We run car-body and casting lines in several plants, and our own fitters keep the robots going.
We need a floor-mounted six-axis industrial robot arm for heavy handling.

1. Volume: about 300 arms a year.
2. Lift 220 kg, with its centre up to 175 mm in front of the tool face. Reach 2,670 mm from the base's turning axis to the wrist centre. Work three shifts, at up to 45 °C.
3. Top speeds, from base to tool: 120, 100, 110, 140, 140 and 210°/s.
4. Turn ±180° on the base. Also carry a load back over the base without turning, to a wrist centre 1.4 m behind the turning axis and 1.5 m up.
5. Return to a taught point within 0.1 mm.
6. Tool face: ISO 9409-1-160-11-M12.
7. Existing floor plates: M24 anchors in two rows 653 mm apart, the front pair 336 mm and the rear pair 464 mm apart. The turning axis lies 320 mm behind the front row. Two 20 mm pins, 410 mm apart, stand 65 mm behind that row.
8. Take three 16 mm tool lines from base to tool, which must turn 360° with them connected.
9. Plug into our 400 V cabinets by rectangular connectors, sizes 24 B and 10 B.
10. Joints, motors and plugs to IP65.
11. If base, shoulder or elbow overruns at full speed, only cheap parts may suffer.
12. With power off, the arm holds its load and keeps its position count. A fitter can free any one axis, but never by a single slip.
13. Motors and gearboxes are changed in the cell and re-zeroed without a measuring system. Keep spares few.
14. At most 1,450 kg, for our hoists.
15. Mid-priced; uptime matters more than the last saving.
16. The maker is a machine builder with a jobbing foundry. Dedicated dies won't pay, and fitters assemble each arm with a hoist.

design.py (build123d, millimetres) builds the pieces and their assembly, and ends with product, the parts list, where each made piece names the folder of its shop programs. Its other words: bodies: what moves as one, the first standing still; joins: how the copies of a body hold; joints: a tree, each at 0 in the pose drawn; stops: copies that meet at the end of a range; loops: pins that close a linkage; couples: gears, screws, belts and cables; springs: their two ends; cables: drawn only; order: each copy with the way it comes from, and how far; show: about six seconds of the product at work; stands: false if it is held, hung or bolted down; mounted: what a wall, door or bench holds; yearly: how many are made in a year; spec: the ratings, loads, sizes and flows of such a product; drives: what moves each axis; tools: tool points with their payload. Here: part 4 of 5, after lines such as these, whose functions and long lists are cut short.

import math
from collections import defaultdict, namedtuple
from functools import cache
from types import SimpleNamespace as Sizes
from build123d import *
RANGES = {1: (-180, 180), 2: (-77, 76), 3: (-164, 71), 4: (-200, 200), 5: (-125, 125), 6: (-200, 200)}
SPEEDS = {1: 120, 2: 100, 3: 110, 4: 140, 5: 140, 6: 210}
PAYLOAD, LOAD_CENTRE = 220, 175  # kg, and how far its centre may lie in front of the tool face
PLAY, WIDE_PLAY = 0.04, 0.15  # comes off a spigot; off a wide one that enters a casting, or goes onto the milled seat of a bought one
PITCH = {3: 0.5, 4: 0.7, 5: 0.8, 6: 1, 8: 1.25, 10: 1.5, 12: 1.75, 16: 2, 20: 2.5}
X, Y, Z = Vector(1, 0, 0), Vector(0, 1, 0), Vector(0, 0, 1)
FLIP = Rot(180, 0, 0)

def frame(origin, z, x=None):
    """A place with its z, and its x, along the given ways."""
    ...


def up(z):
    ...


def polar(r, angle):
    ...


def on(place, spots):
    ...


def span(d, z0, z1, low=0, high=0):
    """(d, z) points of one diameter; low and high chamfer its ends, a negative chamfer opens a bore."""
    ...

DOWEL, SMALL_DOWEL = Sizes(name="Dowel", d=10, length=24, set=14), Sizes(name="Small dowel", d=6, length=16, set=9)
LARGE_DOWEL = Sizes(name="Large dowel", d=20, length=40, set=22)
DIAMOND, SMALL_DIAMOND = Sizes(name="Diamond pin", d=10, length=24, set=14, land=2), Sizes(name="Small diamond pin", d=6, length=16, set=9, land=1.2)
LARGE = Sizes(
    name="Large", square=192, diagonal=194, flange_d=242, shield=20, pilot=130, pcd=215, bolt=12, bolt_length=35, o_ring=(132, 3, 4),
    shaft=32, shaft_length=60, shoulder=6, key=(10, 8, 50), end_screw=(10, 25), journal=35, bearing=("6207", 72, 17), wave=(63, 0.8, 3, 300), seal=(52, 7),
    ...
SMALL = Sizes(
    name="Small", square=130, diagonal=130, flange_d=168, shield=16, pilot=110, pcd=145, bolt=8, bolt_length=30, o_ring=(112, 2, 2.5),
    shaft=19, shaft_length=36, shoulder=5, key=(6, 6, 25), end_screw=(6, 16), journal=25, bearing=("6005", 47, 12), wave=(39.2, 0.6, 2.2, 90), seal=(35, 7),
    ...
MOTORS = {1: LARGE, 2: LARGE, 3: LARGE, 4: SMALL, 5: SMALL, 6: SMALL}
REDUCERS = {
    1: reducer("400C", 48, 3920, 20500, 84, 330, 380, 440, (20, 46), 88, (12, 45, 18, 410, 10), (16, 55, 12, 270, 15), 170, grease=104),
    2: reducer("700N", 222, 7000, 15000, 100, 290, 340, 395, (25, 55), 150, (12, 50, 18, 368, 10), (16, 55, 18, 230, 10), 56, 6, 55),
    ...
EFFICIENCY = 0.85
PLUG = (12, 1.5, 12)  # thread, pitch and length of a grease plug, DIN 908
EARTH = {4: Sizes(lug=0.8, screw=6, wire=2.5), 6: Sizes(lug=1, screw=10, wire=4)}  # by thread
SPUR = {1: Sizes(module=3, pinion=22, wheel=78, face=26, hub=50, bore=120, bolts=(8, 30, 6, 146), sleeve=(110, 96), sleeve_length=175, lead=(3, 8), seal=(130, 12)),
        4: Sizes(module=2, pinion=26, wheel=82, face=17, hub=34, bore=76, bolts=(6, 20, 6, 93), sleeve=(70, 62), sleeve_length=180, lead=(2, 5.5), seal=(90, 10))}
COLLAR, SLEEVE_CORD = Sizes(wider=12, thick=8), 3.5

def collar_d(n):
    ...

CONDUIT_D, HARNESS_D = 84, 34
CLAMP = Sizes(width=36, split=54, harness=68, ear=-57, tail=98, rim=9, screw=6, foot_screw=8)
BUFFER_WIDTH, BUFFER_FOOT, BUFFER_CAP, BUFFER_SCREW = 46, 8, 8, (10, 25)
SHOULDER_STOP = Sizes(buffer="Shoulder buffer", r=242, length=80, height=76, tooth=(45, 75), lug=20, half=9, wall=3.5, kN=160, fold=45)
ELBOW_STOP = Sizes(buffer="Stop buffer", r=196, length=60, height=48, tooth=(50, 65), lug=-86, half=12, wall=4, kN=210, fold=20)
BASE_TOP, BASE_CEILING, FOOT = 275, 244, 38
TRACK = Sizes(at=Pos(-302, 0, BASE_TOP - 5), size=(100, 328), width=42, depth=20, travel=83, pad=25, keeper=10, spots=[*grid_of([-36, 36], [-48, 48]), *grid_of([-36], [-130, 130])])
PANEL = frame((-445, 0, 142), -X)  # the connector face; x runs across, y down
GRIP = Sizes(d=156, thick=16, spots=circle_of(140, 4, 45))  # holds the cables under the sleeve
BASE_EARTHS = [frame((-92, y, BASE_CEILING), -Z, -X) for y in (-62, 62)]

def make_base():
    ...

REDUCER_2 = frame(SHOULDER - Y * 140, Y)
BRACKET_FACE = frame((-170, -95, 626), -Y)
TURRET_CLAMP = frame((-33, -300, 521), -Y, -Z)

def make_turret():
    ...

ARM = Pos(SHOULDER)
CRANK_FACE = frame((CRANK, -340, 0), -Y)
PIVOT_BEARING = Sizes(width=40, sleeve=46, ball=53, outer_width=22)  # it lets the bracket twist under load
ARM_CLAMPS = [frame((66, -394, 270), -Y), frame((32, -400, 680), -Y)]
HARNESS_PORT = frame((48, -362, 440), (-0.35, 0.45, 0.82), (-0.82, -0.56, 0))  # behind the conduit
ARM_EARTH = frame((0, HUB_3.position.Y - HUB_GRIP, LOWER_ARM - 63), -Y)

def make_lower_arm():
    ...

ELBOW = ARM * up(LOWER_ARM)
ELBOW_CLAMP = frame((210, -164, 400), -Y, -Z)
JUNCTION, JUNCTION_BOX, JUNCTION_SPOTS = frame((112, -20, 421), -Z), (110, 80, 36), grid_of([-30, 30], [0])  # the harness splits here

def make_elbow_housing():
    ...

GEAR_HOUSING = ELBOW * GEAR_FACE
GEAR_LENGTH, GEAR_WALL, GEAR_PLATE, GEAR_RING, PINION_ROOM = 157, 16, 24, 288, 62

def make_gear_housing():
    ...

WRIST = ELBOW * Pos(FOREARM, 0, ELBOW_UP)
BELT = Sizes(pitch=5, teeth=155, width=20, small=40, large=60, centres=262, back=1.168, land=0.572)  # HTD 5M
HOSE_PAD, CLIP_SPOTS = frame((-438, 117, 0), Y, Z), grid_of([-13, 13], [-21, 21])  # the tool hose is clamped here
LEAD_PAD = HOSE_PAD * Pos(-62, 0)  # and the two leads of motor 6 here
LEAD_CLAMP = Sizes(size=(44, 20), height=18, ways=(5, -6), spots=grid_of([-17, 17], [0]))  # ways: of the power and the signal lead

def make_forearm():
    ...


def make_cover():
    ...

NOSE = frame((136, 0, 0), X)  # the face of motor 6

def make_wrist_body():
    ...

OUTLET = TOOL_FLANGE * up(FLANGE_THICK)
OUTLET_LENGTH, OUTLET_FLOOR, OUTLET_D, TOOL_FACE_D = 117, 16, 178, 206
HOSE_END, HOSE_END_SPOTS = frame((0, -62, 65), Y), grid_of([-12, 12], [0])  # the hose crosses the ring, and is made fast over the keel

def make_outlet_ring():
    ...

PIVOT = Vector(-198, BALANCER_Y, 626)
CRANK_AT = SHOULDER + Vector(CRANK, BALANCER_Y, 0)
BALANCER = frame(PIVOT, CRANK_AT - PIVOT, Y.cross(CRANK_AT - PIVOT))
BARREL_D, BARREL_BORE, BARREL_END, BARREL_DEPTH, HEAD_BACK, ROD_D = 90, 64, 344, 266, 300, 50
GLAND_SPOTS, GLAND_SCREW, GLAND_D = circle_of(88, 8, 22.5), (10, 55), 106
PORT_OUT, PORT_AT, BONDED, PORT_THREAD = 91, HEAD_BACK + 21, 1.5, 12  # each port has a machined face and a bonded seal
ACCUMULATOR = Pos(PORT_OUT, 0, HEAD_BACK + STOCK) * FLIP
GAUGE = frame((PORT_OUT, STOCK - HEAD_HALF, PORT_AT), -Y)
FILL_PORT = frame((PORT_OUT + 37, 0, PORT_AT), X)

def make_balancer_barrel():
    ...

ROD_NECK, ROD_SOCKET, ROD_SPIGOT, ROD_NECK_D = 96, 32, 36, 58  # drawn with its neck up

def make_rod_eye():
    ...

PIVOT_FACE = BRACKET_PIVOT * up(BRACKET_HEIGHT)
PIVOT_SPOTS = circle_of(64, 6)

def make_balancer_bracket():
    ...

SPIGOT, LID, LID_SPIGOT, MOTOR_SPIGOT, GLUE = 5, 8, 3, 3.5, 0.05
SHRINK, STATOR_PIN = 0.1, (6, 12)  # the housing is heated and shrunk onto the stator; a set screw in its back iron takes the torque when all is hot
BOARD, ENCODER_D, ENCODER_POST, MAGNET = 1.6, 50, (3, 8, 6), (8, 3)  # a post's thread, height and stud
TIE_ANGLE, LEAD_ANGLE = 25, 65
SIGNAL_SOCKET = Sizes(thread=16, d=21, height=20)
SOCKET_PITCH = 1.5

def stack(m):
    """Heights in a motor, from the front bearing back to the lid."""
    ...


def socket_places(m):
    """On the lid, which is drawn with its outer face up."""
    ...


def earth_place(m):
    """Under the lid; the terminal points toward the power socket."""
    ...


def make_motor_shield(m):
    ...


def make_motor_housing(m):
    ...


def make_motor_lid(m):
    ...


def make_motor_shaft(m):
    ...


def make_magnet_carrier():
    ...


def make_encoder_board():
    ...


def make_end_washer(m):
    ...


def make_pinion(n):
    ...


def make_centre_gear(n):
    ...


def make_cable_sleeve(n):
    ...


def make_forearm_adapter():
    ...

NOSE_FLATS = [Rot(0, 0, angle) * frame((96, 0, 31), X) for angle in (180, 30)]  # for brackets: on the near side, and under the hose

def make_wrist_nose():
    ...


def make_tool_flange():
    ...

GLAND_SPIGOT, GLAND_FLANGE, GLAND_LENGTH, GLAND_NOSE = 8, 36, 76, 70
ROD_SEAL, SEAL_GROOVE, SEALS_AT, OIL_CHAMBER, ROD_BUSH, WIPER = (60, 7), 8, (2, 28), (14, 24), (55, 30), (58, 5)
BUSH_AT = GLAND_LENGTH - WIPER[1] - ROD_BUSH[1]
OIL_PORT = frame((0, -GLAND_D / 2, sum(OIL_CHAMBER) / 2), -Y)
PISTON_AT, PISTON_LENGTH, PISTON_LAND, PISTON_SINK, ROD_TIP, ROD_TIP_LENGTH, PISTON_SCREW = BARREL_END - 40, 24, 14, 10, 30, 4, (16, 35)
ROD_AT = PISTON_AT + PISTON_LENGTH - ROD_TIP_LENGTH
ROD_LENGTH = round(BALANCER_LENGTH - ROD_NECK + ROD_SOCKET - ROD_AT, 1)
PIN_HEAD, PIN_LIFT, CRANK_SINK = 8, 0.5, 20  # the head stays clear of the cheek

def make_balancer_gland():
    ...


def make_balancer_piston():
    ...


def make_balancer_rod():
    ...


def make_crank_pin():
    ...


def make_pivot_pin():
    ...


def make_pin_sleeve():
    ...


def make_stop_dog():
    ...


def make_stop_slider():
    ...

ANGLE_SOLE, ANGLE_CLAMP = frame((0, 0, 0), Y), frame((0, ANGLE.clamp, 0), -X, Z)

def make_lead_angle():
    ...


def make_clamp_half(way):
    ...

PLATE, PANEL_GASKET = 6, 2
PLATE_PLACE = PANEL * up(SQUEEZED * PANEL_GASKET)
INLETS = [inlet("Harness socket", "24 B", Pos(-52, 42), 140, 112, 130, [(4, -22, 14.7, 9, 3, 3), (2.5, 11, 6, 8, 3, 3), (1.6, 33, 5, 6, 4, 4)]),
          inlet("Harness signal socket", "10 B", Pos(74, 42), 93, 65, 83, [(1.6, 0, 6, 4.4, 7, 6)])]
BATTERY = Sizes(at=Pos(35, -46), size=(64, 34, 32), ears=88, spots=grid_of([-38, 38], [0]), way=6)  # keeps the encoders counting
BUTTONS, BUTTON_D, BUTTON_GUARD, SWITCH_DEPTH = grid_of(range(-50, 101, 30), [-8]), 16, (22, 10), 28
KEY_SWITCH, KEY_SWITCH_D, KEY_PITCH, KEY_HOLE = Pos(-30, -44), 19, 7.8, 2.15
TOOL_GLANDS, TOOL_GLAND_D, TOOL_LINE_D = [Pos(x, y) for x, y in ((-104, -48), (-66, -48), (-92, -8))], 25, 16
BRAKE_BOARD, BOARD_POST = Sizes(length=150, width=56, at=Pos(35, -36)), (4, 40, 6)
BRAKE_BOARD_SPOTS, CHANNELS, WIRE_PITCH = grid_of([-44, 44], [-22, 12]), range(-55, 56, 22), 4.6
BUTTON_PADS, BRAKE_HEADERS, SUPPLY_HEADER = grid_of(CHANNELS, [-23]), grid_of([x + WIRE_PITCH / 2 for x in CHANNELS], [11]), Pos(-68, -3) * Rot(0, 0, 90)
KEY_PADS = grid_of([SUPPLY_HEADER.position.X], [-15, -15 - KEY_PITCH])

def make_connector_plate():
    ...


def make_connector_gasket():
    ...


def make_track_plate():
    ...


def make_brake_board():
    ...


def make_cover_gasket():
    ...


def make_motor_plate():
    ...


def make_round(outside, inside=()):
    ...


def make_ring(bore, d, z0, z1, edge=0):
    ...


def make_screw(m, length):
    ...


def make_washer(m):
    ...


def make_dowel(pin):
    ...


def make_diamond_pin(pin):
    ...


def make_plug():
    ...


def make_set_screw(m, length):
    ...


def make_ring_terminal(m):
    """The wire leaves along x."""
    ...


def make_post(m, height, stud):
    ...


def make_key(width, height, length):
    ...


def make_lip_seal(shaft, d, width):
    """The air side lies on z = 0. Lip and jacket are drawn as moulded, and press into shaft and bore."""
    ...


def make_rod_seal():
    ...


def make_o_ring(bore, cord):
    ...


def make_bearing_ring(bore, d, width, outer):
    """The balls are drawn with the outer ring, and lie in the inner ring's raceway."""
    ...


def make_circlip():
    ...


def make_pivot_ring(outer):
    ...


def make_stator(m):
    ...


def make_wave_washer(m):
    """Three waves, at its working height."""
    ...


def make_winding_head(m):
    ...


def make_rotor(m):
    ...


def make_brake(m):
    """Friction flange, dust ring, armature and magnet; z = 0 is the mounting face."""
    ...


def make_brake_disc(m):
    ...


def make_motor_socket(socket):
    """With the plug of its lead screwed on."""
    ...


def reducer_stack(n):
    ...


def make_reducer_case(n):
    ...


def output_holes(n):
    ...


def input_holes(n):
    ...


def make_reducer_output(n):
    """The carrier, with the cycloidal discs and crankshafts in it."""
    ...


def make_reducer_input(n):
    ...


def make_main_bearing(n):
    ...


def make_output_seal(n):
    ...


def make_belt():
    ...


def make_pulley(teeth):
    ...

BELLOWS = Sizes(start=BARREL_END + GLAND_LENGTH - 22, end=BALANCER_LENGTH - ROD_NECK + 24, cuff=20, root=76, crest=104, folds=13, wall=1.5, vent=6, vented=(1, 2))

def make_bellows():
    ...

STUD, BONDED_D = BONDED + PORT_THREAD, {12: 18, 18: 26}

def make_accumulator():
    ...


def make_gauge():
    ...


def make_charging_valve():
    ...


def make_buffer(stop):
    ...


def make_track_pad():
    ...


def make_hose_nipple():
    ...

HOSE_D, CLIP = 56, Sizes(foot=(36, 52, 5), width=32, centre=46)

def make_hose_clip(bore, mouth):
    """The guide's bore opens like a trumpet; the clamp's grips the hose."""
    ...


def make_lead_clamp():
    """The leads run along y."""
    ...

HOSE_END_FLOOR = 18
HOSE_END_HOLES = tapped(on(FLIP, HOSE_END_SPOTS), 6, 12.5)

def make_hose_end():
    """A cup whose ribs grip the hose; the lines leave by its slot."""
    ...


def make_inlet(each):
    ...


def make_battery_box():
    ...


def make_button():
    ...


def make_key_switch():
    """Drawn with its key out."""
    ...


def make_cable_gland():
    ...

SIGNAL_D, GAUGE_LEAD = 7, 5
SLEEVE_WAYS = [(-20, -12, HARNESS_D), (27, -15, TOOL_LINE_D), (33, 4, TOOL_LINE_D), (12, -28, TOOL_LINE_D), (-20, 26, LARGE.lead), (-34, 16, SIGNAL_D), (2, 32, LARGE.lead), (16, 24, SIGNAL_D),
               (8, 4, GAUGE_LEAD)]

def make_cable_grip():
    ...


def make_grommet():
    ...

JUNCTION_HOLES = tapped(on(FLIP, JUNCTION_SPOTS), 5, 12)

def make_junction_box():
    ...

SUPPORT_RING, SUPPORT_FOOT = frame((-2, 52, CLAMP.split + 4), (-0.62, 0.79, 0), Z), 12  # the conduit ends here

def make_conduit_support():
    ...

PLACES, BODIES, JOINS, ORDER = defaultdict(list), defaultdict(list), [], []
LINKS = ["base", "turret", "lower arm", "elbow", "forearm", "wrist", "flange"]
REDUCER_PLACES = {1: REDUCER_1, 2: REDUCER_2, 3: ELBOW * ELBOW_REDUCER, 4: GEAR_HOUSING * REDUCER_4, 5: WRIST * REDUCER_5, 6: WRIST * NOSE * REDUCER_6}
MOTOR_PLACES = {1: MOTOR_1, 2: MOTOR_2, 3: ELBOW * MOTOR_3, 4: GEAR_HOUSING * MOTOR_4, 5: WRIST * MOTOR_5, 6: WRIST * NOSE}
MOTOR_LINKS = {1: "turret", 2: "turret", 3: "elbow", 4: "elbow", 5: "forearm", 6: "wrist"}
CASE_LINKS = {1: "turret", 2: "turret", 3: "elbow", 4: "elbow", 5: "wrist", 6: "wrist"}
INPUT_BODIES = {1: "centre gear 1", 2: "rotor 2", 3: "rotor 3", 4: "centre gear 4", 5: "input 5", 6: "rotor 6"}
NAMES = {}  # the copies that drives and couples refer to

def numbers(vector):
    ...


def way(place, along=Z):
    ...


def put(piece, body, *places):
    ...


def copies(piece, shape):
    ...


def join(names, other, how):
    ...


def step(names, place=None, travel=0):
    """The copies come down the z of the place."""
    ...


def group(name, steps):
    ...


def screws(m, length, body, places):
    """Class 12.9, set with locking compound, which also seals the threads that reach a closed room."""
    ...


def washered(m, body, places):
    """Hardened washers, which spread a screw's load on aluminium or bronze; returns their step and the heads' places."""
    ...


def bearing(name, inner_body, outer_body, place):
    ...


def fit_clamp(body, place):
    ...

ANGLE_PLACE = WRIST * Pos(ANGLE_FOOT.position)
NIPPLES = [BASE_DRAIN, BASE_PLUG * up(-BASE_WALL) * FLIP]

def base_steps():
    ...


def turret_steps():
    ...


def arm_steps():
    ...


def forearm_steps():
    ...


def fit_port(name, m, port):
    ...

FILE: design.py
def balancer_steps():
    barrel_body, rod_body, mouth = "balancer barrel", "balancer rod", BALANCER * up(BARREL_END)
    pivot, crank = (frame(at + Y * PIVOT_BEARING.width / 2, -Y) for at in (PIVOT, CRANK_AT))
    barrel, gland = put("Balancer barrel", barrel_body, BALANCER), put("Balancer gland", barrel_body, mouth)
    rod_copy, eye = put("Balancer rod", rod_body, BALANCER * up(ROD_AT)), put("Rod eye", rod_body, BALANCER * up(ROD_AT + ROD_LENGTH + ROD_NECK - ROD_SOCKET) * Rot(0, 180, 0))
    seals = [mouth * up(z + SEAL_GROOVE - ROD_SEAL[1]) for z in SEALS_AT]
    head = group("gland", [
        step(gland), *[{"put": join(put("Rod seal", barrel_body, place), gland, "press"), "in_place": "opened"} for place in seals],  # they are folded, and open in their grooves
        step(join(put("Rod bush", barrel_body, mouth * up(BUSH_AT)), gland, "press"), mouth, 50), step(join(put("Rod wiper", barrel_body, mouth * up(GLAND_LENGTH) * FLIP), gland, "press"), mouth, 10),
        step(put("Set screw M6x12", barrel_body, mouth * OIL_PORT), mouth * OIL_PORT, 16),
        step(put("Gland O-ring", barrel_body, mouth * up(-1.2)), mouth * FLIP, 30)])
    washer, heads = washered(16, rod_body, [BALANCER * up(PISTON_AT + PISTON_SINK) * FLIP])
    plunger = group("rod", [step(rod_copy), step(put("Balancer piston", rod_body, BALANCER * up(PISTON_AT)), mouth * FLIP, 20), washer | {"travel": 2 * PISTON_SINK}, screws(*PISTON_SCREW, rod_body, heads)])
    rear, front = bearing("Pivot bearing", "turret", barrel_body, pivot), bearing("Pivot bearing", "lower arm", rod_body, crank)
    unit = group("balancer", [
        step(barrel), step(plunger, mouth, 90), step(head, mouth, 500), screws(*GLAND_SCREW, barrel_body, on(mouth * up(GLAND_FLANGE), GLAND_SPOTS)),
        step(put("Bellows", barrel_body, BALANCER * up(BELLOWS.start)), mouth, 450), step(join(eye, rod_copy, "press"), mouth, 70),
        step(rear[0] + join(rear[1], barrel, "press"), pivot, 60), step(front[0] + join(front[1], eye, "press"), pivot, 60),
        *[step(join(put("Bore circlip", body, place * up((PIVOT_BEARING.width + PIVOT_BEARING.outer_width) / 2)), piece, "snap"), pivot, 30) for body, place, piece in ((barrel_body, pivot, barrel), (rod_body, crank, eye))],
        *fit_port("Accumulator", 18, ACCUMULATOR), *fit_port("Pressure gauge", 12, GAUGE), *fit_port("Charging valve", 12, FILL_PORT)])
    rear_pin, front_pin = BRACKET_FACE * PIVOT_FACE * up(PIN_LIFT), ARM * CRANK_FACE * up(PIN_LIFT)
    return [step(put("Pin sleeve", "turret", pivot), pivot, 130), step(put("Pin sleeve", "lower arm", crank), crank, 160),
            {"put": unit, "turn": {"at": numbers(CRANK_AT), "axis": numbers(Y), "angle": 15}, "path": [[-430, 0, 30], [0, -300, 0]]},
            step(put("Pivot pin", "turret", rear_pin), rear_pin, 130), screws(6, 16, "turret", on(rear_pin * up(PIN_HEAD + 4 - 6.5), PIVOT_SPOTS)),
            step(put("Crank pin", "lower arm", front_pin), front_pin, 160), screws(10, 160, "lower arm", [front_pin * up(PIN_HEAD - CRANK_SINK)])]


def dressing_steps():
    support = ELBOW * ELBOW_CLAMP
    return [*fit_clamp("turret", TURRET_CLAMP), *[each for place in ARM_CLAMPS for each in fit_clamp("lower arm", ARM * place)],
            step(put("Conduit support", "elbow", support), support, 20),
            screws(CLAMP.foot_screw, 25, "elbow", [support * Pos(CLAMP.harness, 0, SUPPORT_FOOT)]), screws(CLAMP.screw, 20, "elbow", [support * Pos(CLAMP.tail, 0, SUPPORT_FOOT)])]


for stage in (base_steps, turret_steps, arm_steps, forearm_steps, balancer_steps, dressing_steps):
    ORDER += stage()


# ---------------------------------------------------------------- cables
def point(body, place, at=(0, 0, 0), along=None):
    spot = [body, numbers((place * Pos(at)).position)]
    return spot + [way(place, Vector(along))] if along else spot


def run(body, *points):
    return [[body, list(p)] for p in points]


def run_at(body, place, *points):
    return [point(body, place, p) for p in points]


def through(body, place, at, along, length):
    """Straight through a bore."""
    return [point(body, place, Vector(at) + Vector(along) * s, along) for s in (-length / 2, length / 2)]


def shifted(points, by):
    return [[body, numbers(Vector(at) + Vector(by)), *rest] for body, at, *rest in points]


def cable(d, finish, *parts):
    return {"d": d, "finish": finish, "through": [spot for part in parts for spot in part]}


def plug(n, k):
    """The lead's end at the power (0) or the signal socket (1) of motor n."""
    m = MOTORS[n]
    lid = MOTOR_PLACES[n] * up(stack(m).rear) * FLIP
    return [point(MOTOR_LINKS[n], lid * socket_places(m)[k], (0, 0, (m.socket, SIGNAL_SOCKET)[k].height), (0, 0, -1))]


def earth_wire(m, body, place, *rest):
    return cable(EARTH[m].wire, "#9cc41e rubber", [point(body, place, (3 * m, 0, m / 2), (1, 0, 0))], *rest)


def motor_wiring(n):
    """Inside a motor: phases, the brake's pair and the earth to the power socket; the thermistor to the encoder board, and the board to the signal socket."""
    m, body = MOTORS[n], MOTOR_LINKS[n]
    s, place, groove, down = stack(m), MOTOR_PLACES[n] * Rot(0, 0, LEAD_ANGLE), m.chamber / 2 + 2.5, (0, 0, -1)
    brake_back, lid = s.brake - m.brake.length, MOTOR_PLACES[n] * up(s.rear) * FLIP
    return [cable(4, "orange rubber", [point(body, place, (m.stator / 2 - 7, 0, s.back - m.windings), down)], through(body, place, (groove, 0, s.brake - m.brake.length / 2 + 2), down, m.brake.length - 4),
                  [point(body, place, (m.socket_r + 4, 0, s.rear), (-0.4, 0, -1))]),
            cable(2.5, "red rubber", [point(body, place, (m.socket_r - 4, 3, brake_back), down), point(body, place, (m.socket_r - 4, 0, s.rear), down)]),
            earth_wire(4, body, lid * earth_place(m), [point(body, lid * socket_places(m)[0], (2, 4, -LID), (-0.3, -0.3, 1))]),
            cable(1.6, "white rubber", [point(body, place, (m.stator / 2 - 7, 3.5, s.back - m.windings), down)], through(body, place, (groove, 3.5, s.brake - m.brake.length / 2 + 2), down, m.brake.length - 4),
                  [point(body, place, (m.socket_r, 8, brake_back - 3)), point(body, MOTOR_PLACES[n], (ENCODER_D / 2 - 2, 3, s.board + BOARD + 1.3), (-1, 0, 0))]),
            cable(2.5, "green rubber", [point(body, MOTOR_PLACES[n], (0, 2 - ENCODER_D / 2, s.board + BOARD + 1.3), (0, -1, 0)), point(body, place, (-m.socket_r, 0, s.rear), down)])]


def up_the_sleeve(start, k):
    """From the connector plate through way k of the grip and up through axis 1."""
    x, y, _ = SLEEVE_WAYS[k]
    return [start, *run("base", (x - 190, (y + start[1][1]) / 2, 96), (x - 42, y, 124)), *through("base", up(BASE_CEILING), (x, y, -GRIP.thick / 2), (0, 0, 1), 2 * GRIP.thick), ["turret", [x, y, 450], [0, 0, 1]]]


def down_the_forearm(y, z):
    return [point("elbow", GEAR_HOUSING, (y, z, -20), (0, 0, 1)), point("forearm", GEAR_HOUSING, (y, z, GEAR_LENGTH + 55), (0, 0, 1))]


def in_clamp(body, place, x, sense):
    return through(body, place, (x, 0, CLAMP.split), (0, sense, 0), CLAMP.width + 8)


def from_inlet(k, x, y=0):
    """Behind the power (0) or the signal socket (1)."""
    return point("base", PLATE_PLACE * up(PLATE) * INLETS[k].at, (x, y, -14), (0, 0, -1))


def from_box(x, y):
    return [point("elbow", ELBOW * JUNCTION, (x, y, JUNCTION_BOX[2]), (0, 0, 1))]


def over_axis_5(k):
    """The power (0) or signal lead (1) of motor 6, from the forearm's far window. Between its two clamps it lies in a free bow, 500 long, which ends along axis 5:
    the wrist's 125 degrees twist it by 250 degrees a metre, of the 360 that it is made for, and draw no length."""
    c, z = LEAD_CLAMP, LEAD_CLAMP.ways[k]
    first, second = (through(body, place, (z, 0, c.height / 2), (0, sense, 0), c.size[1] + 6) for body, place, sense in (("forearm", WRIST * LEAD_PAD, 1), ("wrist", ANGLE_PLACE * ANGLE_CLAMP, -1)))
    return [*run_at("forearm", WRIST, (-680, 8 + 12 * k, -26), (-598, 82 + 6 * k, z - 30), (-520, 126, z - 50)), *first,
            *run_at("forearm", WRIST, (-330, 148, z - 68), (-200, 204, z - 60), (-84, 232, z - 32), (-18, 208, z - 8)), *second,
            *run_at("wrist", WRIST, (-44, 108, z), (-104, 100, 3 * z), (-130, 52 - 22 * k, 5 * z))]


CONDUIT_END = ELBOW * ELBOW_CLAMP * SUPPORT_RING
CONDUIT = [
    *run("turret", (76, 24, 570), (82, 84, 660), (38, 232, 694), (-125, 304, 670), (-275, 232, 664), (-342, 112, 606), (-378, -10, 524), (-400, -140, 518), (-362, -252, 512), (-260, -322, 510), (-150, -350, 515)),
    *in_clamp("turret", TURRET_CLAMP, 0, 1), *run("turret", (120, -372, 490), (255, -398, 436)), *run("lower arm", (378, -420, 424), (470, -438, 510), (488, -446, 670), (476, -448, 860)),
    *in_clamp("lower arm", ARM * ARM_CLAMPS[0], 0, 1), *in_clamp("lower arm", ARM * ARM_CLAMPS[1], 0, 1), *run("lower arm", (418, -446, 1660), (412, -420, 1800)),
    *run("elbow", (426, -366, 1920), (476, -300, 2030), (556, -244, 2138)), *through("elbow", CONDUIT_END, (0, 0, 0), (0, 0, 1), 52)]
# The hose and its lines are clamped on the forearm and in the outlet ring. It is a spring hose: axis 6 draws up to 250 from its bow on the far side, through
# the guide on the wrist, and it bows out again by itself
HOSE = [*through("forearm", WRIST * HOSE_PAD, (0, 0, CLIP.centre), (0, 1, 0), CLIP.width + 12),
        *run_at("forearm", WRIST, (-340, 192, 6), (-272, 284, 4), (-214, 376, -8), (-124, 414, -14)), *run_at("wrist", WRIST, (-40, 366, -6), (8, 262, 14), (60, 166, 48)),
        *through("wrist", WRIST * NOSE * NOSE_FLATS[1], (0, 0, CLIP.centre), (0, 1, 0), CLIP.width + 8),
        *run_at("flange", WRIST, (236, 110, 98), (278, 62, 134), (308, 8, 116)), *through("flange", OUTLET * HOSE_END, (0, 0, 64), (0, 0, -1), 2 * (64 - HOSE_END_FLOOR))]

HARNESS = [
    *up_the_sleeve(from_inlet(0, 32), 0), *run("turret", (-50, -2, 530), (-140, 0, 565), (-244, 0, 504), (-308, -88, 456), (-276, -214, 456), (-170, -326, 454)),
    *in_clamp("turret", TURRET_CLAMP, CLAMP.harness, 1), *run("turret", (110, -322, 442), (262, -322, 424)), *run("lower arm", (410, -346, 430), (522, -404, 520), (552, -440, 700)),
    *in_clamp("lower arm", ARM * ARM_CLAMPS[0], CLAMP.harness, 1), *through("lower arm", ARM * HARNESS_PORT, (0, 0, 0), (0, 0, 1), 70),
    *run("lower arm", (408, -296, 1370), (412, -298, 1490), (422, -352, 1600), (416, -368, 1700)), *run("elbow", (392, -326, 1860), (396, -262, 2000), (432, -156, 2106), (476, -70, 2152)),
    [*from_box(-12, 16)[0][:2], [0.2, 0.3, 0.93]]]


def tool_line(k, finish):
    """Supply, sleeve 1, conduit, over the gear housing, sleeve 4, forearm, hose."""
    gland = PLATE_PLACE * up(PLATE) * TOOL_GLANDS[k]
    (u, v), inside = ((12, 14), (20, -3), (-6, 19))[k], Vector(0, *polar(10, 120 * k + 150))
    supply = run("base", (-380, 110 + 16 * k, 264), (-470, 104 + 16 * k, 276), (-548, 80 + 20 * k, 204), (-618, 14 + 22 * k, 86 + 10 * k), (-630 + 8 * k, 28 * k - 76, 84 + 12 * k))
    over = run("elbow", (732, -172, 2272), (790, -90, 2274), (812, 20, 2272), (778, 130, 2232), (680, 232, 2216), (556, 214, 2200))
    return cable(TOOL_LINE_D, finish, supply, [point("base", gland, (0, 0, 26), (0, 0, -1))], up_the_sleeve(point("base", gland, (0, 0, -60), (0, 0, -1)), k + 1), shifted(CONDUIT, inside * 1.6),
                 shifted(over, (-19 * k, 0, 11 * k)), run("elbow", (486 - 17 * k, 116, 2192), (470 - 14 * k, 28 + u / 2, 2146 + v), (540, u, 2108 + v)), down_the_forearm(u, v),
                 run_at("forearm", WRIST, (-690, u, v), (-612, 52 + u, v * 0.8), (-548, 132 + inside.Y, inside.Z)), shifted(HOSE[:-2], inside), [point("flange", OUTLET * HOSE_END, (inside.Y, inside.Z, 30), (0, 0, -1))])


CABLES = [  # conduit and hose are corrugated
    cable(CONDUIT_D, "black rubber", CONDUIT), cable(HOSE_D, "black rubber", HOSE), cable(HARNESS_D, "black rubber", HARNESS),
    *[tool_line(k, finish) for k, finish in enumerate(("#22c02a rubber", "#202020 rubber", "#3a6fb0 rubber"))],
    *[wire for n in MOTORS for wire in motor_wiring(n)]]
LEADS = {  # power, then signal
    1: ([*up_the_sleeve(from_inlet(0, -12), 4), *run("turret", (-10, 0, 560), (-6, 2, 730), (-30, 60, 800))],
        [*up_the_sleeve(from_inlet(1, 2), 5), *run("turret", (-30, 10, 560), (-52, 6, 730), (-90, 60, 790))]),
    2: ([*up_the_sleeve(from_inlet(0, 5), 6), *run("turret", (32, 76, 520), (104, 196, 560), (270, 408, 690))],
        [*up_the_sleeve(from_inlet(1, 12), 7), *run("turret", (46, 68, 510), (124, 190, 540), (300, 390, 650))]),
    3: ([*from_box(-40, -30), *run("elbow", (432, 40, 2178), (414, 110, 2160), (396, 226, 2126), (400, 402, 1990))], [*from_box(-46, -16), *run("elbow", (410, 50, 2156), (388, 120, 2126), (366, 230, 2080), (362, 390, 1930))]),
    4: ([*from_box(-26, -30), *run("elbow", (474, 30, 2174), (440, 86, 2186), (422, 134, 2222), (356, 164, 2210), (372, 130, 2142))], [*from_box(-30, -12), *run("elbow", (412, 8, 2140), (357, 60, 2084))]),
    5: ([*from_box(30, 6), *run("elbow", (556, -20, 2112)), *down_the_forearm(-16, -6), *run_at("forearm", WRIST, (-580, -4, -22), (-408, 60, -7), (-308, 110, 13))],
        [*from_box(42, 14), *run("elbow", (566, -24, 2124)), *down_the_forearm(-20, 6), *run_at("forearm", WRIST, (-580, -14, -8), (-408, 56, -21), (-318, 103, -33))]),
    6: ([*from_box(16, -6), *run("elbow", (548, -8, 2100)), *down_the_forearm(-4, -18), *over_axis_5(0)],
        [*from_box(30, -20), *run("elbow", (560, 6, 2098)), *down_the_forearm(8, -18), *over_axis_5(1)])}
CABLES += [cable((MOTORS[n].lead, SIGNAL_D)[k], ("black rubber", "#1f8a3a rubber")[k], LEADS[n][k], plug(n, k)) for n in MOTORS for k in (0, 1)]
CABLES += [earth_wire(6, "base", place, run("base", (-170, place.position.Y, 222), (-300, place.position.Y * 1.3, 130)), [[*from_inlet(k, (-50, 27)[k])[:2], way(PANEL)]]) for k, place in enumerate(BASE_EARTHS)]
CABLES.append(earth_wire(6, "lower arm", ARM * ARM_EARTH, run("lower arm", (446, -210, 1760), (432, -300, 1752)), HARNESS[-5:]))
# The screened signal cable of axes 3 to 6 shares the harness's sleeve; the gauge's contact; the battery; the drain hose of reducer 1.
CABLES += [cable(12, "#1f8a3a rubber", up_the_sleeve(from_inlet(1, -14), 0)[:3], HARNESS[3:]),
           cable(GAUGE_LEAD, "black rubber", up_the_sleeve(from_inlet(1, 20, -8), 8), run("turret", (24, -14, 496), (44, -90, 490), (100, -230, 476), (196, -300, 500), (206, -316, 590), (176, -316, 634)),
                 [point("balancer barrel", BALANCER * GAUGE, (-10, 23, 22), (0.4, -1, 0))]),
           cable(3, "red rubber", [point("base", PLATE_PLACE * BATTERY.at, (0, 0, PLATE), (0, 0, -1)), *run_at("base", PLATE_PLACE, (38, -38, -18), (62, 12, -32)), [*from_inlet(1, -4, -11)[:2], way(PANEL)]]),
           cable(14, "black rubber", [point("base", NIPPLES[0], (0, 0, 28), (0, 0, 1)), *run("base", (140, 0, 168)), point("base", NIPPLES[1], (0, 0, 28), (0, 0, -1))])]
BOARD_PLACE = PLATE_PLACE * up(-BOARD_POST[1]) * BRAKE_BOARD.at * FLIP
CABLES += [cable(1.8, finish, [point("base", PLATE_PLACE * up(PLATE) * spot, (x, 0, -SWITCH_DEPTH), (0, 0, -1)), point("base", BOARD_PLACE * pad, (x, 0, 0))])
           for spot, pad in zip(BUTTONS, BUTTON_PADS) for x, finish in ((-WIRE_PITCH / 2, "red rubber"), (WIRE_PITCH / 2, "blue rubber"))]
CABLES += [cable(2.8, "red rubber", [point("base", PLATE_PLACE * up(PLATE) * KEY_SWITCH, (x, y, -SWITCH_DEPTH), (0, 0.5, -1)), point("base", BOARD_PLACE * pad)])
           for (x, y), pad in zip(((-3, 0), (3, 4)), KEY_PADS)]
# Two cores each: the six brakes' feeds, then the 24 V from the cabinet.
for k, header in enumerate([*BRAKE_HEADERS, SUPPLY_HEADER]):
    start, end = BOARD_PLACE * header, from_inlet(0, 6 * (k // 2) - 43, 8 * (k % 2) - 10)
    middle = ((start * up(12)).position + Vector(end[1])) / 2 + X * 52
    CABLES.append(cable(4.5, "grey rubber", [point("base", start, (2, 0, 12), (0, 0, 1)), ["base", numbers(middle)], [*end[:2], way(PANEL)]]))


# ---------------------------------------------------------------- product
SILVER, GREY, BLACK, DARK = "#c4c4c2 paint", "#8c8c8a paint", "#1c1c20 paint", "#3a3a3c paint"
# Forearm and outlet ring are heat-treated to T6 before they are machined. The balancer's barrel is a steel casting, proof-tested at 600 bar.
IRON, CAST_LIGHT, LIGHT, TOUGH, GEAR_STEEL = "ductile iron", "aluminium A356", "aluminium 6061-T6", "alloy steel 42CrMo4", "case-hardening steel 16MnCr5"
MADE = {
    "Base": (IRON, GREY), "Turret": (IRON, SILVER), "Lower arm": (IRON, SILVER), "Elbow housing": (IRON, SILVER), "Gear housing": (IRON, SILVER),
    "Forearm": (CAST_LIGHT, SILVER), "Cover": (CAST_LIGHT, SILVER), "Wrist body": (IRON, SILVER), "Outlet ring": (CAST_LIGHT, DARK),
    "Balancer barrel": ("cast steel", DARK), "Rod eye": (IRON, BLACK), "Balancer bracket": (IRON, SILVER),
    "Balancer gland": ("steel C45", "blackened steel"), "Balancer piston": ("phosphor bronze", "bronze"), "Balancer rod": ("hardened shaft steel", "chrome"),
    "Crank pin": (TOUGH, "zinc steel"), "Pivot pin": (TOUGH, "zinc steel"), "Pin sleeve": (TOUGH, "blackened steel"),
    "Forearm adapter": ("steel C45", SILVER), "Wrist nose": (LIGHT, SILVER), "Tool flange": ("steel C45", "blackened steel"),
    "Stop dog": ("steel C45", "zinc steel"), "Stop slider": ("steel C45", "zinc steel"), "Track plate": ("structural steel S355", GREY),
    "Clamp saddle": (LIGHT, "aluminium"), "Clamp cap": (LIGHT, "aluminium"), "Lead angle": ("mild steel S235", "zinc steel"), "Magnet carrier": ("brass C360", "brass"),
    "Connector plate": ("mild steel S235", GREY), "Connector gasket": ("rubber NBR", "black rubber"), "Cover gasket": ("rubber NBR", "black rubber"), "Motor plate": ("mild steel S235", "zinc steel"),
    "Encoder board": ("FR4", "green"), "Brake board": ("FR4", "green")}
for n in SPUR:
    MADE |= {f"Pinion {n}": (GEAR_STEEL, "steel"), f"Centre gear {n}": (GEAR_STEEL, "steel"), f"Cable sleeve {n}": ("steel C45", "steel")}
for m in (LARGE, SMALL):
    MADE |= {f"{m.name} motor shield": (LIGHT, BLACK), f"{m.name} motor housing": (CAST_LIGHT, BLACK), f"{m.name} motor lid": (LIGHT, BLACK),
             f"{m.name} motor shaft": (TOUGH, "steel"), f"{m.name} end washer": ("mild steel S235", "blackened steel")}


def thread(male, d, pitch, place, start, end):
    return {"male": male, "d": d, "pitch": pitch, "from": numbers((place * up(start)).position), "to": numbers((place * up(end)).position)}


def stud(d, pitch, length):
    return thread(True, d, pitch, Location(), 0, -length)


def female(holes):
    return [thread(False, hole.thread, hole.pitch, hole.at, 0, -hole.thread_depth) for hole in holes]


def bought(name, material, finish, grams, threads=()):
    return {"bought": name, "material": material, "finish": finish, "grams": round(grams, 1), **({"threads": list(threads)} if threads else {})}


def lip_seal(shaft, d, width):
    return bought(f"rotary shaft seal {shaft} x {d} x {width}, type A, nbr", "rubber", "black rubber", (d * d - shaft * shaft) * width / 580)


def post(m, height, length):
    threads = [stud(m, PITCH[m], length), thread(False, m, PITCH[m], Location(), height, height - 2 * m)]
    return bought(f"brass board post M{m} x {height}, with a stud {length} long", "brass", "brass", m * m * height / 45, threads)


PIVOT_NAME, TIMING = "spherical plain bearing 40 x 62 x 40, wide inner ring, PTFE lined, sealed", f"HTD {BELT.pitch}M"
BOUGHT = {
    **{name: {"bought": name.replace("Screw", "ISO4762")} for name in PLACES if name.startswith("Screw")},
    "Washer M6": {"bought": "ISO7089 M6"}, "Encoder magnet": {"bought": "MAGNET {}x{}".format(*MAGNET)}, "Gland O-ring": {"bought": f"ORING {BARREL_BORE}x3"},
    **{f"Washer M{m}": bought(f"hardened washer ISO 7089 - {m} - 300 HV", "hardened steel", "blackened steel", m ** 3 / 280) for m in (10, 12, 16)},
    "Set screw M5x8": {"bought": "ISO4026 M5x8"}, "Set screw M6x12": {"bought": "ISO4026 M6x12"}, **{f"Sleeve O-ring {n}": {"bought": f"ORING {collar_d(n) - 2 * SLEEVE_CORD:g}x{SLEEVE_CORD}"} for n in SPUR},
    **{f"Ring terminal M{m}": bought(f"uninsulated crimp ring terminal M{m}, DIN 46234", "copper, tinned", "tin", m ** 3 / 110) for m in EARTH},
    **{pin.name: bought(f"hardened dowel pin {pin.d} m6 x {pin.length}, steel, ISO 8734", "hardened steel", "steel", pin.d ** 2 * pin.length / 165) for pin in (DOWEL, SMALL_DOWEL, LARGE_DOWEL)},
    **{pin.name: bought(f"hardened locating pin, straight, diamond head, shank {pin.d} p6, {pin.length} long, steel", "hardened steel", "steel", pin.d ** 2 * pin.length / 195) for pin in (DIAMOND, SMALL_DIAMOND)},
    "Hose nipple": bought("hose nipple M12x1.5 taper, for a 10 mm hose, with its clip", "steel", "zinc steel", 22, [stud(PLUG[0], PLUG[1], 10)]),
    "Grease plug": bought("screw plug DIN908 M12x1.5, steel, hexagon socket 6, with a sealing ring in its collar", "steel", "zinc steel", 13.4, [stud(*PLUG)]),
    "Encoder post": post(*ENCODER_POST), "Board post": post(*BOARD_POST),
    "Signal socket": bought("encoder connector M17, 12 poles, 60 V, 3 A, with plug", "zinc", "nickel", 40, [stud(SIGNAL_SOCKET.thread, SOCKET_PITCH, LID)]),
    "Harness socket": bought("modular rectangular connector, size 24 B, bulkhead, 690 V, IP65: 9 contacts of 40 A (70 A for 10 s), 9 of 20 A, 16 of 10 A, and earth", "aluminium", "#70747a paint", 380),
    "Harness signal socket": bought("screened rectangular connector, size 10 B, bulkhead, 42 contacts of 10 A and earth, 250 V, IP65", "aluminium", "#70747a paint", 220),
    "Battery box": bought("sealed battery box with a screwed lid, fuse and one primary lithium C cell, 3.6 V 8.5 Ah, IP65", "PC", "black plastic", 85),
    "Brake button": bought("sealed push button with guard collar, 16 mm barrel, momentary, 24 V 10 A", "stainless steel 304", "stainless steel", 28, [stud(BUTTON_D, 1, 18)]),
    "Release key switch": bought("sealed key switch, 19 mm barrel, spring return to off, where alone the key comes out, 24 V 10 A", "stainless steel 304", "stainless steel", 38, [stud(KEY_SWITCH_D, 1, 18)]),
    "Cable gland": bought("cable gland M25x1.5, brass, for 13 to 18 mm", "brass", "nickel", 52, [stud(TOOL_GLAND_D, 1.5, 8)]),
    "Junction box": bought("potted harness junction box 110 x 80 x 36, IP67", "PA6", "black plastic", 420, female(JUNCTION_HOLES)),
    "Conduit support": bought("conduit end support, nominal width 70, polyamide", "PA6-GF30", "black plastic", 260),
    "Hose clip": bought("split sliding guide for conduit, nominal width 48, with trumpet mouths", "PA6", "#77797c plastic", 85),
    "Hose clamp": bought("split conduit clamp, nominal width 48, with a rubber star that grips the lines", "PA6-GF30", "black plastic", 130),
    "Lead clamp": bought("split twin cable clamp for 10 and 7 mm, rubber-lined", "PA6-GF30", "black plastic", 17),
    "Hose end fitting": bought("conduit end fitting, nominal width 48, with strain relief for three lines", "aluminium", "black plastic", 190, female(HOSE_END_HOLES)),
    "Grommet": bought("snap-in sleeve grommet 34 x 24, for a wall of 28", "rubber NBR", "black rubber", 19),
    "Cable grip": bought("split cable entry frame 156 across, with rubber inserts for nine cables", "PA6-GF30", "black plastic", 370),
    **{stop.buffer: bought(f"crash buffer {stop.length} x {BUFFER_WIDTH} x {stop.height}, polyurethane cap on a steel crush box, {stop.kN} kN over {stop.fold} mm", "steel", "black plastic",
                           stop.length * stop.height / 9) for stop in (SHOULDER_STOP, ELBOW_STOP)},
    "Track pad": bought(f"buffer block {TRACK.width} x {TRACK.pad} x {TRACK.depth}, polyurethane 95 shore A", "TPU", "black plastic", 23),
    "Bore circlip": bought("bore circlip DIN 472 62 x 2, groove 65 x 2.15", "spring steel", "blackened steel", 12),
    "Pivot bearing inner ring": bought(PIVOT_NAME, "bearing steel 100Cr6", "steel", 200), "Pivot bearing outer ring": bought(PIVOT_NAME, "bearing steel 100Cr6", "steel", 160),
    "Rod seal": bought("rod seal 50 x 60 x 7, polyurethane u-cup with back-up ring, for oil and nitrogen, 400 bar", "TPU", "#2a56b0 rubber", 5.8),
    "Rod wiper": bought("rod wiper 50 x 58 x 5, nbr in a steel case", "rubber NBR", "black rubber", 9),
    "Rod bush": bought("wrapped composite bush 50 x 55 x 30", "mild steel strip with sintered bronze and PTFE lining", "tin-plated steel", 94),
    "Bellows": bought(f"rod bellows 56 and 68 x 107 x {BELLOWS.end - BELLOWS.start:.0f} with two screened breathers of {BELLOWS.vent}, rubber CR", "rubber CR", "black rubber", 210),
    "Accumulator": bought("nitrogen accumulator 0.85 l, 400 bar, M18x1.5, with burst disc", "steel", BLACK, 3600, [stud(18, 1.5, STUD)]),
    "Pressure gauge": bought("back entry pressure gauge 50 mm, 0 to 600 bar, M12x1.5, with a 24 V contact that opens under 140 bar", "stainless steel 304", "stainless steel", 160, [stud(12, 1.5, STUD)]),
    "Charging valve": bought("nitrogen charging valve M12x1.5, 400 bar, with cap", "steel", "zinc steel", 40, [stud(12, 1.5, STUD)]),
    **{f"Bonded seal M{m}": bought(f"bonded seal M{m}, {m + 0.7} x {d} x {BONDED}, nitrile, 400 bar", "zinc steel", "zinc steel", d * d / 300) for m, d in BONDED_D.items()},
    "Belt": bought(f"heavy-duty timing belt {TIMING}, {BELT.teeth} teeth, {BELT.width} wide", "rubber CR", "black rubber", 62),
    "Motor pulley": bought(f"timing pulley {TIMING}, {BELT.small} teeth, bore {SMALL.shaft} with keyway", "steel", "blackened steel", 590),
    "Reducer pulley": bought(f"timing pulley {TIMING}, {BELT.large} teeth, no flanges, bore {SMALL.shaft} with keyway", "aluminium", "aluminium", 450),
    **{f"Sleeve seal {n}": lip_seal(g.sleeve[0], *g.seal) for n, g in SPUR.items()}}
for m in (LARGE, SMALL):
    b, (code, outer, width) = m.brake, m.bearing
    motor_name = f"frameless servo motor {m.stator} x {m.stack}, 400 V, {m.rated} N m, {m.peak} N m peak, {m.amps[0]} A, with thermistor"
    brake_name = f"spring-applied holding brake {b.torque} N m, 24 V {b.watts} W, {b.d} across, keyed hub {b.bore}"
    ring_name, ring_grams = f"deep groove ball bearing {code}-2RS, {m.journal} x {outer} x {width}", (outer ** 2 - m.journal ** 2) * width / 240
    BOUGHT |= {
        f"{m.name} stator": bought(motor_name, "steel", "#55585c paint", m.stator_grams), f"{m.name} winding head": bought(motor_name, "copper", "copper", m.head_grams),
        f"{m.name} rotor": bought(motor_name, "steel", "nickel", m.rotor_grams),
        f"{m.name} brake": bought(brake_name, "steel", "zinc steel", b.grams[0]), f"{m.name} brake disc": bought(brake_name, "steel", "blackened steel", b.grams[1]),
        f"Bearing {code} inner ring": bought(ring_name, "bearing steel 100Cr6", "steel", 0.3 * ring_grams), f"Bearing {code} outer ring": bought(ring_name, "bearing steel 100Cr6", "steel", 0.7 * ring_grams),
        f"{m.name} power socket": bought(f"motor power connector {m.socket.size}, 8 poles, 630 V, {m.socket.amps} A, with plug", "zinc", "nickel", m.socket.grams, [stud(m.socket.thread, SOCKET_PITCH, LID)]),
        f"{m.name} wave washer": bought(f"wave spring washer for a {outer} bore, {outer - 0.4} x {m.wave[0]} x {m.wave[1]}, {m.wave[3]} N", "spring steel", "steel", outer ** 2 / 940) | {"flexible": True},
        f"{m.name} motor O-ring": {"bought": "ORING {}x{}".format(*m.o_ring)}, f"Shaft seal {m.journal}": lip_seal(m.journal, *m.seal),
        **{"Key {}x{}x{}".format(*key): bought("parallel key DIN6885 A {} x {} x {}, steel C45".format(*key), "steel C45", "steel", math.prod(key) / 135) for key in (m.key, b.key)}}
for n, r in REDUCERS.items():
    name, grams = f"{'hollow ' if n in SPUR else ''}cycloidal reducer {r.size}, {r.ratio} to 1, {r.rated} N m, with main bearings for {r.tilt} N m{', greased for life' * (n > 4)}", 1000 * r.kg
    shaft_part = 0.1 if n in SPUR else 0.028
    BOUGHT |= {
        f"Reducer {n} case": bought(name, "steel", "#6a6c70 paint", 0.37 * grams), f"Reducer {n} output": bought(name, "steel", "blackened steel", (0.594 - shaft_part) * grams, female(output_holes(n))),
        f"Reducer {n} input": bought(name, "steel", "steel", shaft_part * grams, female(input_holes(n))), f"Reducer {n} main bearing": bought(name, "bearing steel 100Cr6", "steel", 0.017 * grams),
        f"Reducer {n} seal": bought(name, "rubber NBR", "black rubber", r.output / 5), f"Reducer {n} O-ring": bought(name, "rubber NBR", "black rubber", r.case / 26)}

TOOL_POINT = numbers((OUTLET * up(OUTLET_LENGTH + LOAD_CENTRE)).position)
FIRST_STAGES = {n: g.wheel / g.pinion for n, g in SPUR.items()} | {5: BELT.large / BELT.small}
AXES = {1: (Vector(0, 0, BASE_TOP), Z), 2: (REDUCER_2.position, Y), 3: (REDUCER_PLACES[3].position, Y), 4: (REDUCER_PLACES[4].position, X),
        5: (REDUCER_PLACES[5].position, Y), 6: (REDUCER_PLACES[6].position, X)}


def hinge(name, fixed, moves, at, axis, **more):
    return {"name": name, "type": "hinge", "on": fixed, "moves": moves, "at": numbers(at), "axis": numbers(axis), **more}


def drive(n):
    """What the motor gives through the gearing, held to what the reducer bears."""
    m, r = MOTORS[n], REDUCERS[n]
    gain = r.ratio * FIRST_STAGES.get(n, 1) * EFFICIENCY
    return {"joint": f"axis {n}", "by": NAMES["motor", n], "rated": int(min(m.rated * gain, r.rated)), "peak": int(min(m.peak * gain, 2.5 * r.rated)), "speed": SPEEDS[n], "brake": True}


JOINTS = [hinge(f"axis {n}", LINKS[n - 1], LINKS[n], *AXES[n], range=list(RANGES[n])) for n in AXES]
JOINTS += [hinge(f"rotor {n}", MOTOR_LINKS[n], f"rotor {n}", (MOTOR_PLACES[n] * up(stack(MOTORS[n]).front + 5)).position, AXES[n][1]) for n in AXES]
JOINTS += [hinge(INPUT_BODIES[n], MOTOR_LINKS[n], INPUT_BODIES[n], (REDUCER_PLACES[n] * up(reducer_stack(n).last)).position, AXES[n][1]) for n in FIRST_STAGES]
JOINTS += [hinge("balancer pivot", "turret", "balancer barrel", PIVOT, Y, range=[-21, 17]),  # both eyes are balls, which only tilt by what the castings twist
           {"name": "balancer stroke", "type": "slide", "on": "balancer barrel", "moves": "balancer rod", "at": numbers((BALANCER * up(BARREL_END + 40)).position), "axis": way(BALANCER),
            "range": [BARREL_END - BARREL_DEPTH - PISTON_AT, BARREL_END - GLAND_SPIGOT - PISTON_AT - PISTON_LAND]}]
JOINTS.append({"name": "stop slider", "type": "slide", "on": "base", "moves": "stop slider", "at": numbers((TRACK.at * up(-TRACK.depth / 2)).position), "axis": numbers(Y), "range": [-TRACK.travel, TRACK.travel]})
COUPLES = [{"follows": INPUT_BODIES[n], "drive": f"axis {n}", "ratio": REDUCERS[n].ratio, "between": [f"Reducer {n} input-1", f"Reducer {n} {'case' if CASE_LINKS[n] == LINKS[n] else 'output'}-1"], "unit": True} for n in AXES]
COUPLES += [{"follows": f"rotor {n}", "drive": INPUT_BODIES[n], "ratio": -FIRST_STAGES[n], "between": [f"Pinion {n}-1", f"Centre gear {n}-1"]} for n in SPUR]
COUPLES += [{"follows": "rotor 5", "drive": "input 5", "between": ["Motor pulley-1", "Reducer pulley-1"], "belt": "Belt-1"}]


def pose(seconds, *angles):
    return {"move": {f"axis {n}": angle for n, angle in zip(AXES, angles)}, "seconds": seconds}


if __name__ == "__main__":
    assembly = Compound(children=[
        *copies("Base", make_base()),  # Base
        *copies("Turret", make_turret()),  # Turret
        *copies("Lower arm", make_lower_arm()),  # Lower arm
        *copies("Elbow housing", make_elbow_housing()),  # Elbow housing
        *copies("Gear housing", make_gear_housing()),  # Gear housing
        *copies("Forearm", make_forearm()),  # Forearm
        *copies("Cover", make_cover()),  # Cover
        *copies("Wrist body", make_wrist_body()),  # Wrist body
        *copies("Outlet ring", make_outlet_ring()),  # Outlet ring
        *copies("Balancer barrel", make_balancer_barrel()),  # Balancer barrel
        *copies("Rod eye", make_rod_eye()),  # Rod eye
        *copies("Balancer bracket", make_balancer_bracket()),  # Balancer bracket
        *copies("Balancer gland", make_balancer_gland()),  # Balancer gland
        *copies("Balancer piston", make_balancer_piston()),  # Balancer piston
        *copies("Balancer rod", make_balancer_rod()),  # Balancer rod
        *copies("Crank pin", make_crank_pin()),  # Crank pin
        *copies("Pivot pin", make_pivot_pin()),  # Pivot pin
        *copies("Pin sleeve", make_pin_sleeve()),  # Pin sleeve
        *copies("Forearm adapter", make_forearm_adapter()),  # Forearm adapter
        *copies("Wrist nose", make_wrist_nose()),  # Wrist nose
        *copies("Tool flange", make_tool_flange()),  # Tool flange
        *copies("Stop dog", make_stop_dog()),  # Stop dog
        *copies("Stop slider", make_stop_slider()),  # Stop slider
        *copies("Track plate", make_track_plate()),  # Track plate
        *copies("Clamp saddle", make_clamp_half(-1)),  # Clamp saddle
        *copies("Clamp cap", make_clamp_half(1)),  # Clamp cap
        *copies("Lead angle", make_lead_angle()),  # Lead angle
        *copies("Magnet carrier", make_magnet_carrier()),  # Magnet carrier
        *copies("Connector plate", make_connector_plate()),  # Connector plate
        *copies("Connector gasket", make_connector_gasket()),  # Connector gasket
        *copies("Cover gasket", make_cover_gasket()),  # Cover gasket
        *copies("Motor plate", make_motor_plate()),  # Motor plate
        *copies("Encoder board", make_encoder_board()),  # Encoder board
        *copies("Brake board", make_brake_board()),  # Brake board
        *copies("Pinion 1", make_pinion(1)),  # Pinion 1
        *copies("Centre gear 1", make_centre_gear(1)),  # Centre gear 1
        *copies("Cable sleeve 1", make_cable_sleeve(1)),  # Cable sleeve 1
        *copies("Pinion 4", make_pinion(4)),  # Pinion 4
        *copies("Centre gear 4", make_centre_gear(4)),  # Centre gear 4
        *copies("Cable sleeve 4", make_cable_sleeve(4)),  # Cable sleeve 4
        *copies("Large motor shield", make_motor_shield(LARGE)),  # Large motor shield
        *copies("Large motor housing", make_motor_housing(LARGE)),  # Large motor housing
        *copies("Large motor lid", make_motor_lid(LARGE)),  # Large motor lid
        *copies("Large motor shaft", make_motor_shaft(LARGE)),  # Large motor shaft
        *copies("Large end washer", make_end_washer(LARGE)),  # Large end washer
        *copies("Small motor shield", make_motor_shield(SMALL)),  # Small motor shield
        *copies("Small motor housing", make_motor_housing(SMALL)),  # Small motor housing
        *copies("Small motor lid", make_motor_lid(SMALL)),  # Small motor lid
        *copies("Small motor shaft", make_motor_shaft(SMALL)),  # Small motor shaft
        *copies("Small end washer", make_end_washer(SMALL)),  # Small end washer
        *copies("Washer M6", make_washer(6)),  # Washer M6
        *copies("Washer M10", make_washer(10)),  # Washer M10
        *copies("Washer M12", make_washer(12)),  # Washer M12
        *copies("Washer M16", make_washer(16)),  # Washer M16
        *copies("Encoder magnet", make_round(span(MAGNET[0], 0, MAGNET[1], 0.2, 0.2))),  # Encoder magnet
        *copies("Gland O-ring", make_o_ring(BARREL_BORE, 3)),  # Gland O-ring
        *copies("Set screw M5x8", make_set_screw(5, 8)),  # Set screw M5x8
        *copies("Set screw M6x12", make_set_screw(*STATOR_PIN)),  # Set screw M6x12
        *copies("Sleeve O-ring 1", make_o_ring(collar_d(1) - 2 * SLEEVE_CORD, SLEEVE_CORD)),  # Sleeve O-ring 1
        *copies("Sleeve O-ring 4", make_o_ring(collar_d(4) - 2 * SLEEVE_CORD, SLEEVE_CORD)),  # Sleeve O-ring 4
        *copies("Ring terminal M4", make_ring_terminal(4)),  # Ring terminal M4
        *copies("Ring terminal M6", make_ring_terminal(6)),  # Ring terminal M6
        *copies("Dowel", make_dowel(DOWEL)),  # Dowel
        *copies("Small dowel", make_dowel(SMALL_DOWEL)),  # Small dowel
        *copies("Large dowel", make_dowel(LARGE_DOWEL)),  # Large dowel
        *copies("Diamond pin", make_diamond_pin(DIAMOND)),  # Diamond pin
        *copies("Small diamond pin", make_diamond_pin(SMALL_DIAMOND)),  # Small diamond pin
        *copies("Hose nipple", make_hose_nipple()),  # Hose nipple
        *copies("Grease plug", make_plug()),  # Grease plug
        *copies("Encoder post", make_post(*ENCODER_POST)),  # Encoder post
        *copies("Board post", make_post(*BOARD_POST)),  # Board post
        *copies("Signal socket", make_motor_socket(SIGNAL_SOCKET)),  # Signal socket
        *copies("Harness socket", make_inlet(INLETS[0])),  # Harness socket
        *copies("Harness signal socket", make_inlet(INLETS[1])),  # Harness signal socket
        *copies("Battery box", make_battery_box()),  # Battery box
        *copies("Brake button", make_button()),  # Brake button
        *copies("Release key switch", make_key_switch()),  # Release key switch
        *copies("Cable gland", make_cable_gland()),  # Cable gland
        *copies("Junction box", make_junction_box()),  # Junction box
        *copies("Conduit support", make_conduit_support()),  # Conduit support
        *copies("Hose clip", make_hose_clip(HOSE_D + 4, 8)),  # Hose clip
        *copies("Hose clamp", make_hose_clip(HOSE_D - 0.4, 2)),  # Hose clamp
        *copies("Lead clamp", make_lead_clamp()),  # Lead clamp
        *copies("Hose end fitting", make_hose_end()),  # Hose end fitting
        *copies("Grommet", make_grommet()),  # Grommet
        *copies("Cable grip", make_cable_grip()),  # Cable grip

        *copies("Stop buffer", make_buffer(ELBOW_STOP)),  # Stop buffer
        *copies("Shoulder buffer", make_buffer(SHOULDER_STOP)),  # Shoulder buffer
        *copies("Track pad", make_track_pad()),  # Track pad
        *copies("Bore circlip", make_circlip()),  # Bore circlip
        *copies("Pivot bearing inner ring", make_pivot_ring(False)),  # Pivot bearing inner ring
        *copies("Pivot bearing outer ring", make_pivot_ring(True)),  # Pivot bearing outer ring
        *copies("Rod seal", make_rod_seal()),  # Rod seal
        *copies("Rod wiper", make_lip_seal(ROD_D, *WIPER)),  # Rod wiper
        *copies("Rod bush", make_ring(ROD_D + PLAY, ROD_BUSH[0], 0, ROD_BUSH[1], 0.4)),  # Rod bush
        *copies("Bellows", make_bellows()),  # Bellows
        *copies("Accumulator", make_accumulator()),  # Accumulator
        *copies("Pressure gauge", make_gauge()),  # Pressure gauge
        *copies("Charging valve", make_charging_valve()),  # Charging valve
        *copies("Bonded seal M12", make_ring(12.7, BONDED_D[12], 0, BONDED)),  # Bonded seal M12
        *copies("Bonded seal M18", make_ring(18.7, BONDED_D[18], 0, BONDED)),  # Bonded seal M18
        *copies("Belt", make_belt()),  # Belt
        *copies("Motor pulley", make_pulley(BELT.small)),  # Motor pulley
        *copies("Reducer pulley", make_pulley(BELT.large)),  # Reducer pulley
        *copies("Sleeve seal 1", make_lip_seal(SPUR[1].sleeve[0], *SPUR[1].seal)),  # Sleeve seal 1
        *copies("Sleeve seal 4", make_lip_seal(SPUR[4].sleeve[0], *SPUR[4].seal)),  # Sleeve seal 4
        *copies("Large stator", make_stator(LARGE)),  # Large stator
        *copies("Large wave washer", make_wave_washer(LARGE)),  # Large wave washer
        *copies("Large winding head", make_winding_head(LARGE)),  # Large winding head
        *copies("Large rotor", make_rotor(LARGE)),  # Large rotor
        *copies("Large brake", make_brake(LARGE)),  # Large brake
        *copies("Large brake disc", make_brake_disc(LARGE)),  # Large brake disc
        *copies("Bearing 6207 inner ring", make_bearing_ring(LARGE.journal, *LARGE.bearing[1:], False)),  # Bearing 6207 inner ring
        *copies("Bearing 6207 outer ring", make_bearing_ring(LARGE.journal, *LARGE.bearing[1:], True)),  # Bearing 6207 outer ring
        *copies("Large power socket", make_motor_socket(LARGE.socket)),  # Large power socket
        *copies("Large motor O-ring", make_o_ring(*LARGE.o_ring[:2])),  # Large motor O-ring
        *copies("Shaft seal 35", make_lip_seal(LARGE.journal, *LARGE.seal)),  # Shaft seal 35
        *copies("Key 10x8x50", make_key(10, 8, 50)),  # Key 10x8x50
        *copies("Key 8x7x25", make_key(8, 7, 25)),  # Key 8x7x25
        *copies("Small stator", make_stator(SMALL)),  # Small stator
        *copies("Small wave washer", make_wave_washer(SMALL)),  # Small wave washer
        *copies("Small winding head", make_winding_head(SMALL)),  # Small winding head
        *copies("Small rotor", make_rotor(SMALL)),  # Small rotor
        *copies("Small brake", make_brake(SMALL)),  # Small brake
        *copies("Small brake disc", make_brake_disc(SMALL)),  # Small brake disc
        *copies("Bearing 6005 inner ring", make_bearing_ring(SMALL.journal, *SMALL.bearing[1:], False)),  # Bearing 6005 inner ring
        *copies("Bearing 6005 outer ring", make_bearing_ring(SMALL.journal, *SMALL.bearing[1:], True)),  # Bearing 6005 outer ring
        *copies("Small power socket", make_motor_socket(SMALL.socket)),  # Small power socket
        *copies("Small motor O-ring", make_o_ring(*SMALL.o_ring[:2])),  # Small motor O-ring
        *copies("Shaft seal 25", make_lip_seal(SMALL.journal, *SMALL.seal)),  # Shaft seal 25
        *copies("Key 6x6x25", make_key(6, 6, 25)),  # Key 6x6x25
        *copies("Key 6x6x14", make_key(6, 6, 14)),  # Key 6x6x14
        *copies("Reducer 1 case", make_reducer_case(1)),  # Reducer 1 case
        *copies("Reducer 1 output", make_reducer_output(1)),  # Reducer 1 output
        *copies("Reducer 1 input", make_reducer_input(1)),  # Reducer 1 input
        *copies("Reducer 1 main bearing", make_main_bearing(1)),  # Reducer 1 main bearing
        *copies("Reducer 1 seal", make_output_seal(1)),  # Reducer 1 seal
        *copies("Reducer 1 O-ring", make_o_ring(REDUCERS[1].case - 5.6, 3.5)),  # Reducer 1 O-ring
        *copies("Reducer 2 case", make_reducer_case(2)),  # Reducer 2 case
        *copies("Reducer 2 output", make_reducer_output(2)),  # Reducer 2 output
        *copies("Reducer 2 input", make_reducer_input(2)),  # Reducer 2 input
        *copies("Reducer 2 main bearing", make_main_bearing(2)),  # Reducer 2 main bearing
        *copies("Reducer 2 seal", make_output_seal(2)),  # Reducer 2 seal
        *copies("Reducer 2 O-ring", make_o_ring(REDUCERS[2].case - 5.6, 3.5)),  # Reducer 2 O-ring
        *copies("Reducer 3 case", make_reducer_case(3)),  # Reducer 3 case
        *copies("Reducer 3 output", make_reducer_output(3)),  # Reducer 3 output
        *copies("Reducer 3 input", make_reducer_input(3)),  # Reducer 3 input
        *copies("Reducer 3 main bearing", make_main_bearing(3)),  # Reducer 3 main bearing
        *copies("Reducer 3 seal", make_output_seal(3)),  # Reducer 3 seal
        *copies("Reducer 3 O-ring", make_o_ring(REDUCERS[3].case - 5.6, 3.5)),  # Reducer 3 O-ring
        *copies("Reducer 4 case", make_reducer_case(4)),  # Reducer 4 case
        *copies("Reducer 4 output", make_reducer_output(4)),  # Reducer 4 output
        *copies("Reducer 4 input", make_reducer_input(4)),  # Reducer 4 input
        *copies("Reducer 4 main bearing", make_main_bearing(4)),  # Reducer 4 main bearing
        *copies("Reducer 4 seal", make_output_seal(4)),  # Reducer 4 seal
        *copies("Reducer 4 O-ring", make_o_ring(REDUCERS[4].case - 5.6, 3.5)),  # Reducer 4 O-ring
        *copies("Reducer 5 case", make_reducer_case(5)),  # Reducer 5 case
        *copies("Reducer 5 output", make_reducer_output(5)),  # Reducer 5 output
        *copies("Reducer 5 input", make_reducer_input(5)),  # Reducer 5 input
        *copies("Reducer 5 main bearing", make_main_bearing(5)),  # Reducer 5 main bearing
        *copies("Reducer 5 seal", make_output_seal(5)),  # Reducer 5 seal
        *copies("Reducer 5 O-ring", make_o_ring(REDUCERS[5].case - 5.6, 3.5)),  # Reducer 5 O-ring
        *copies("Reducer 6 case", make_reducer_case(6)),  # Reducer 6 case
        *copies("Reducer 6 output", make_reducer_output(6)),  # Reducer 6 output
        *copies("Reducer 6 input", make_reducer_input(6)),  # Reducer 6 input
        *copies("Reducer 6 main bearing", make_main_bearing(6)),  # Reducer 6 main bearing
        *copies("Reducer 6 seal", make_output_seal(6)),  # Reducer 6 seal
        *copies("Reducer 6 O-ring", make_o_ring(REDUCERS[6].case - 5.6, 3.5)),  # Reducer 6 O-ring
        *copies("Screw M3x6", make_screw(3, 6)),  # Screw M3x6
        *copies("Screw M4x6", make_screw(4, 6)),  # Screw M4x6
        *copies("Screw M4x8", make_screw(4, 8)),  # Screw M4x8
        *copies("Screw M4x10", make_screw(4, 10)),  # Screw M4x10
        *copies("Screw M4x12", make_screw(4, 12)),  # Screw M4x12
        *copies("Screw M4x16", make_screw(4, 16)),  # Screw M4x16
        *copies("Screw M4x20", make_screw(4, 20)),  # Screw M4x20
        *copies("Screw M4x25", make_screw(4, 25)),  # Screw M4x25
        *copies("Screw M5x12", make_screw(5, 12)),  # Screw M5x12
        *copies("Screw M5x25", make_screw(5, 25)),  # Screw M5x25
        *copies("Screw M5x60", make_screw(5, 60)),  # Screw M5x60
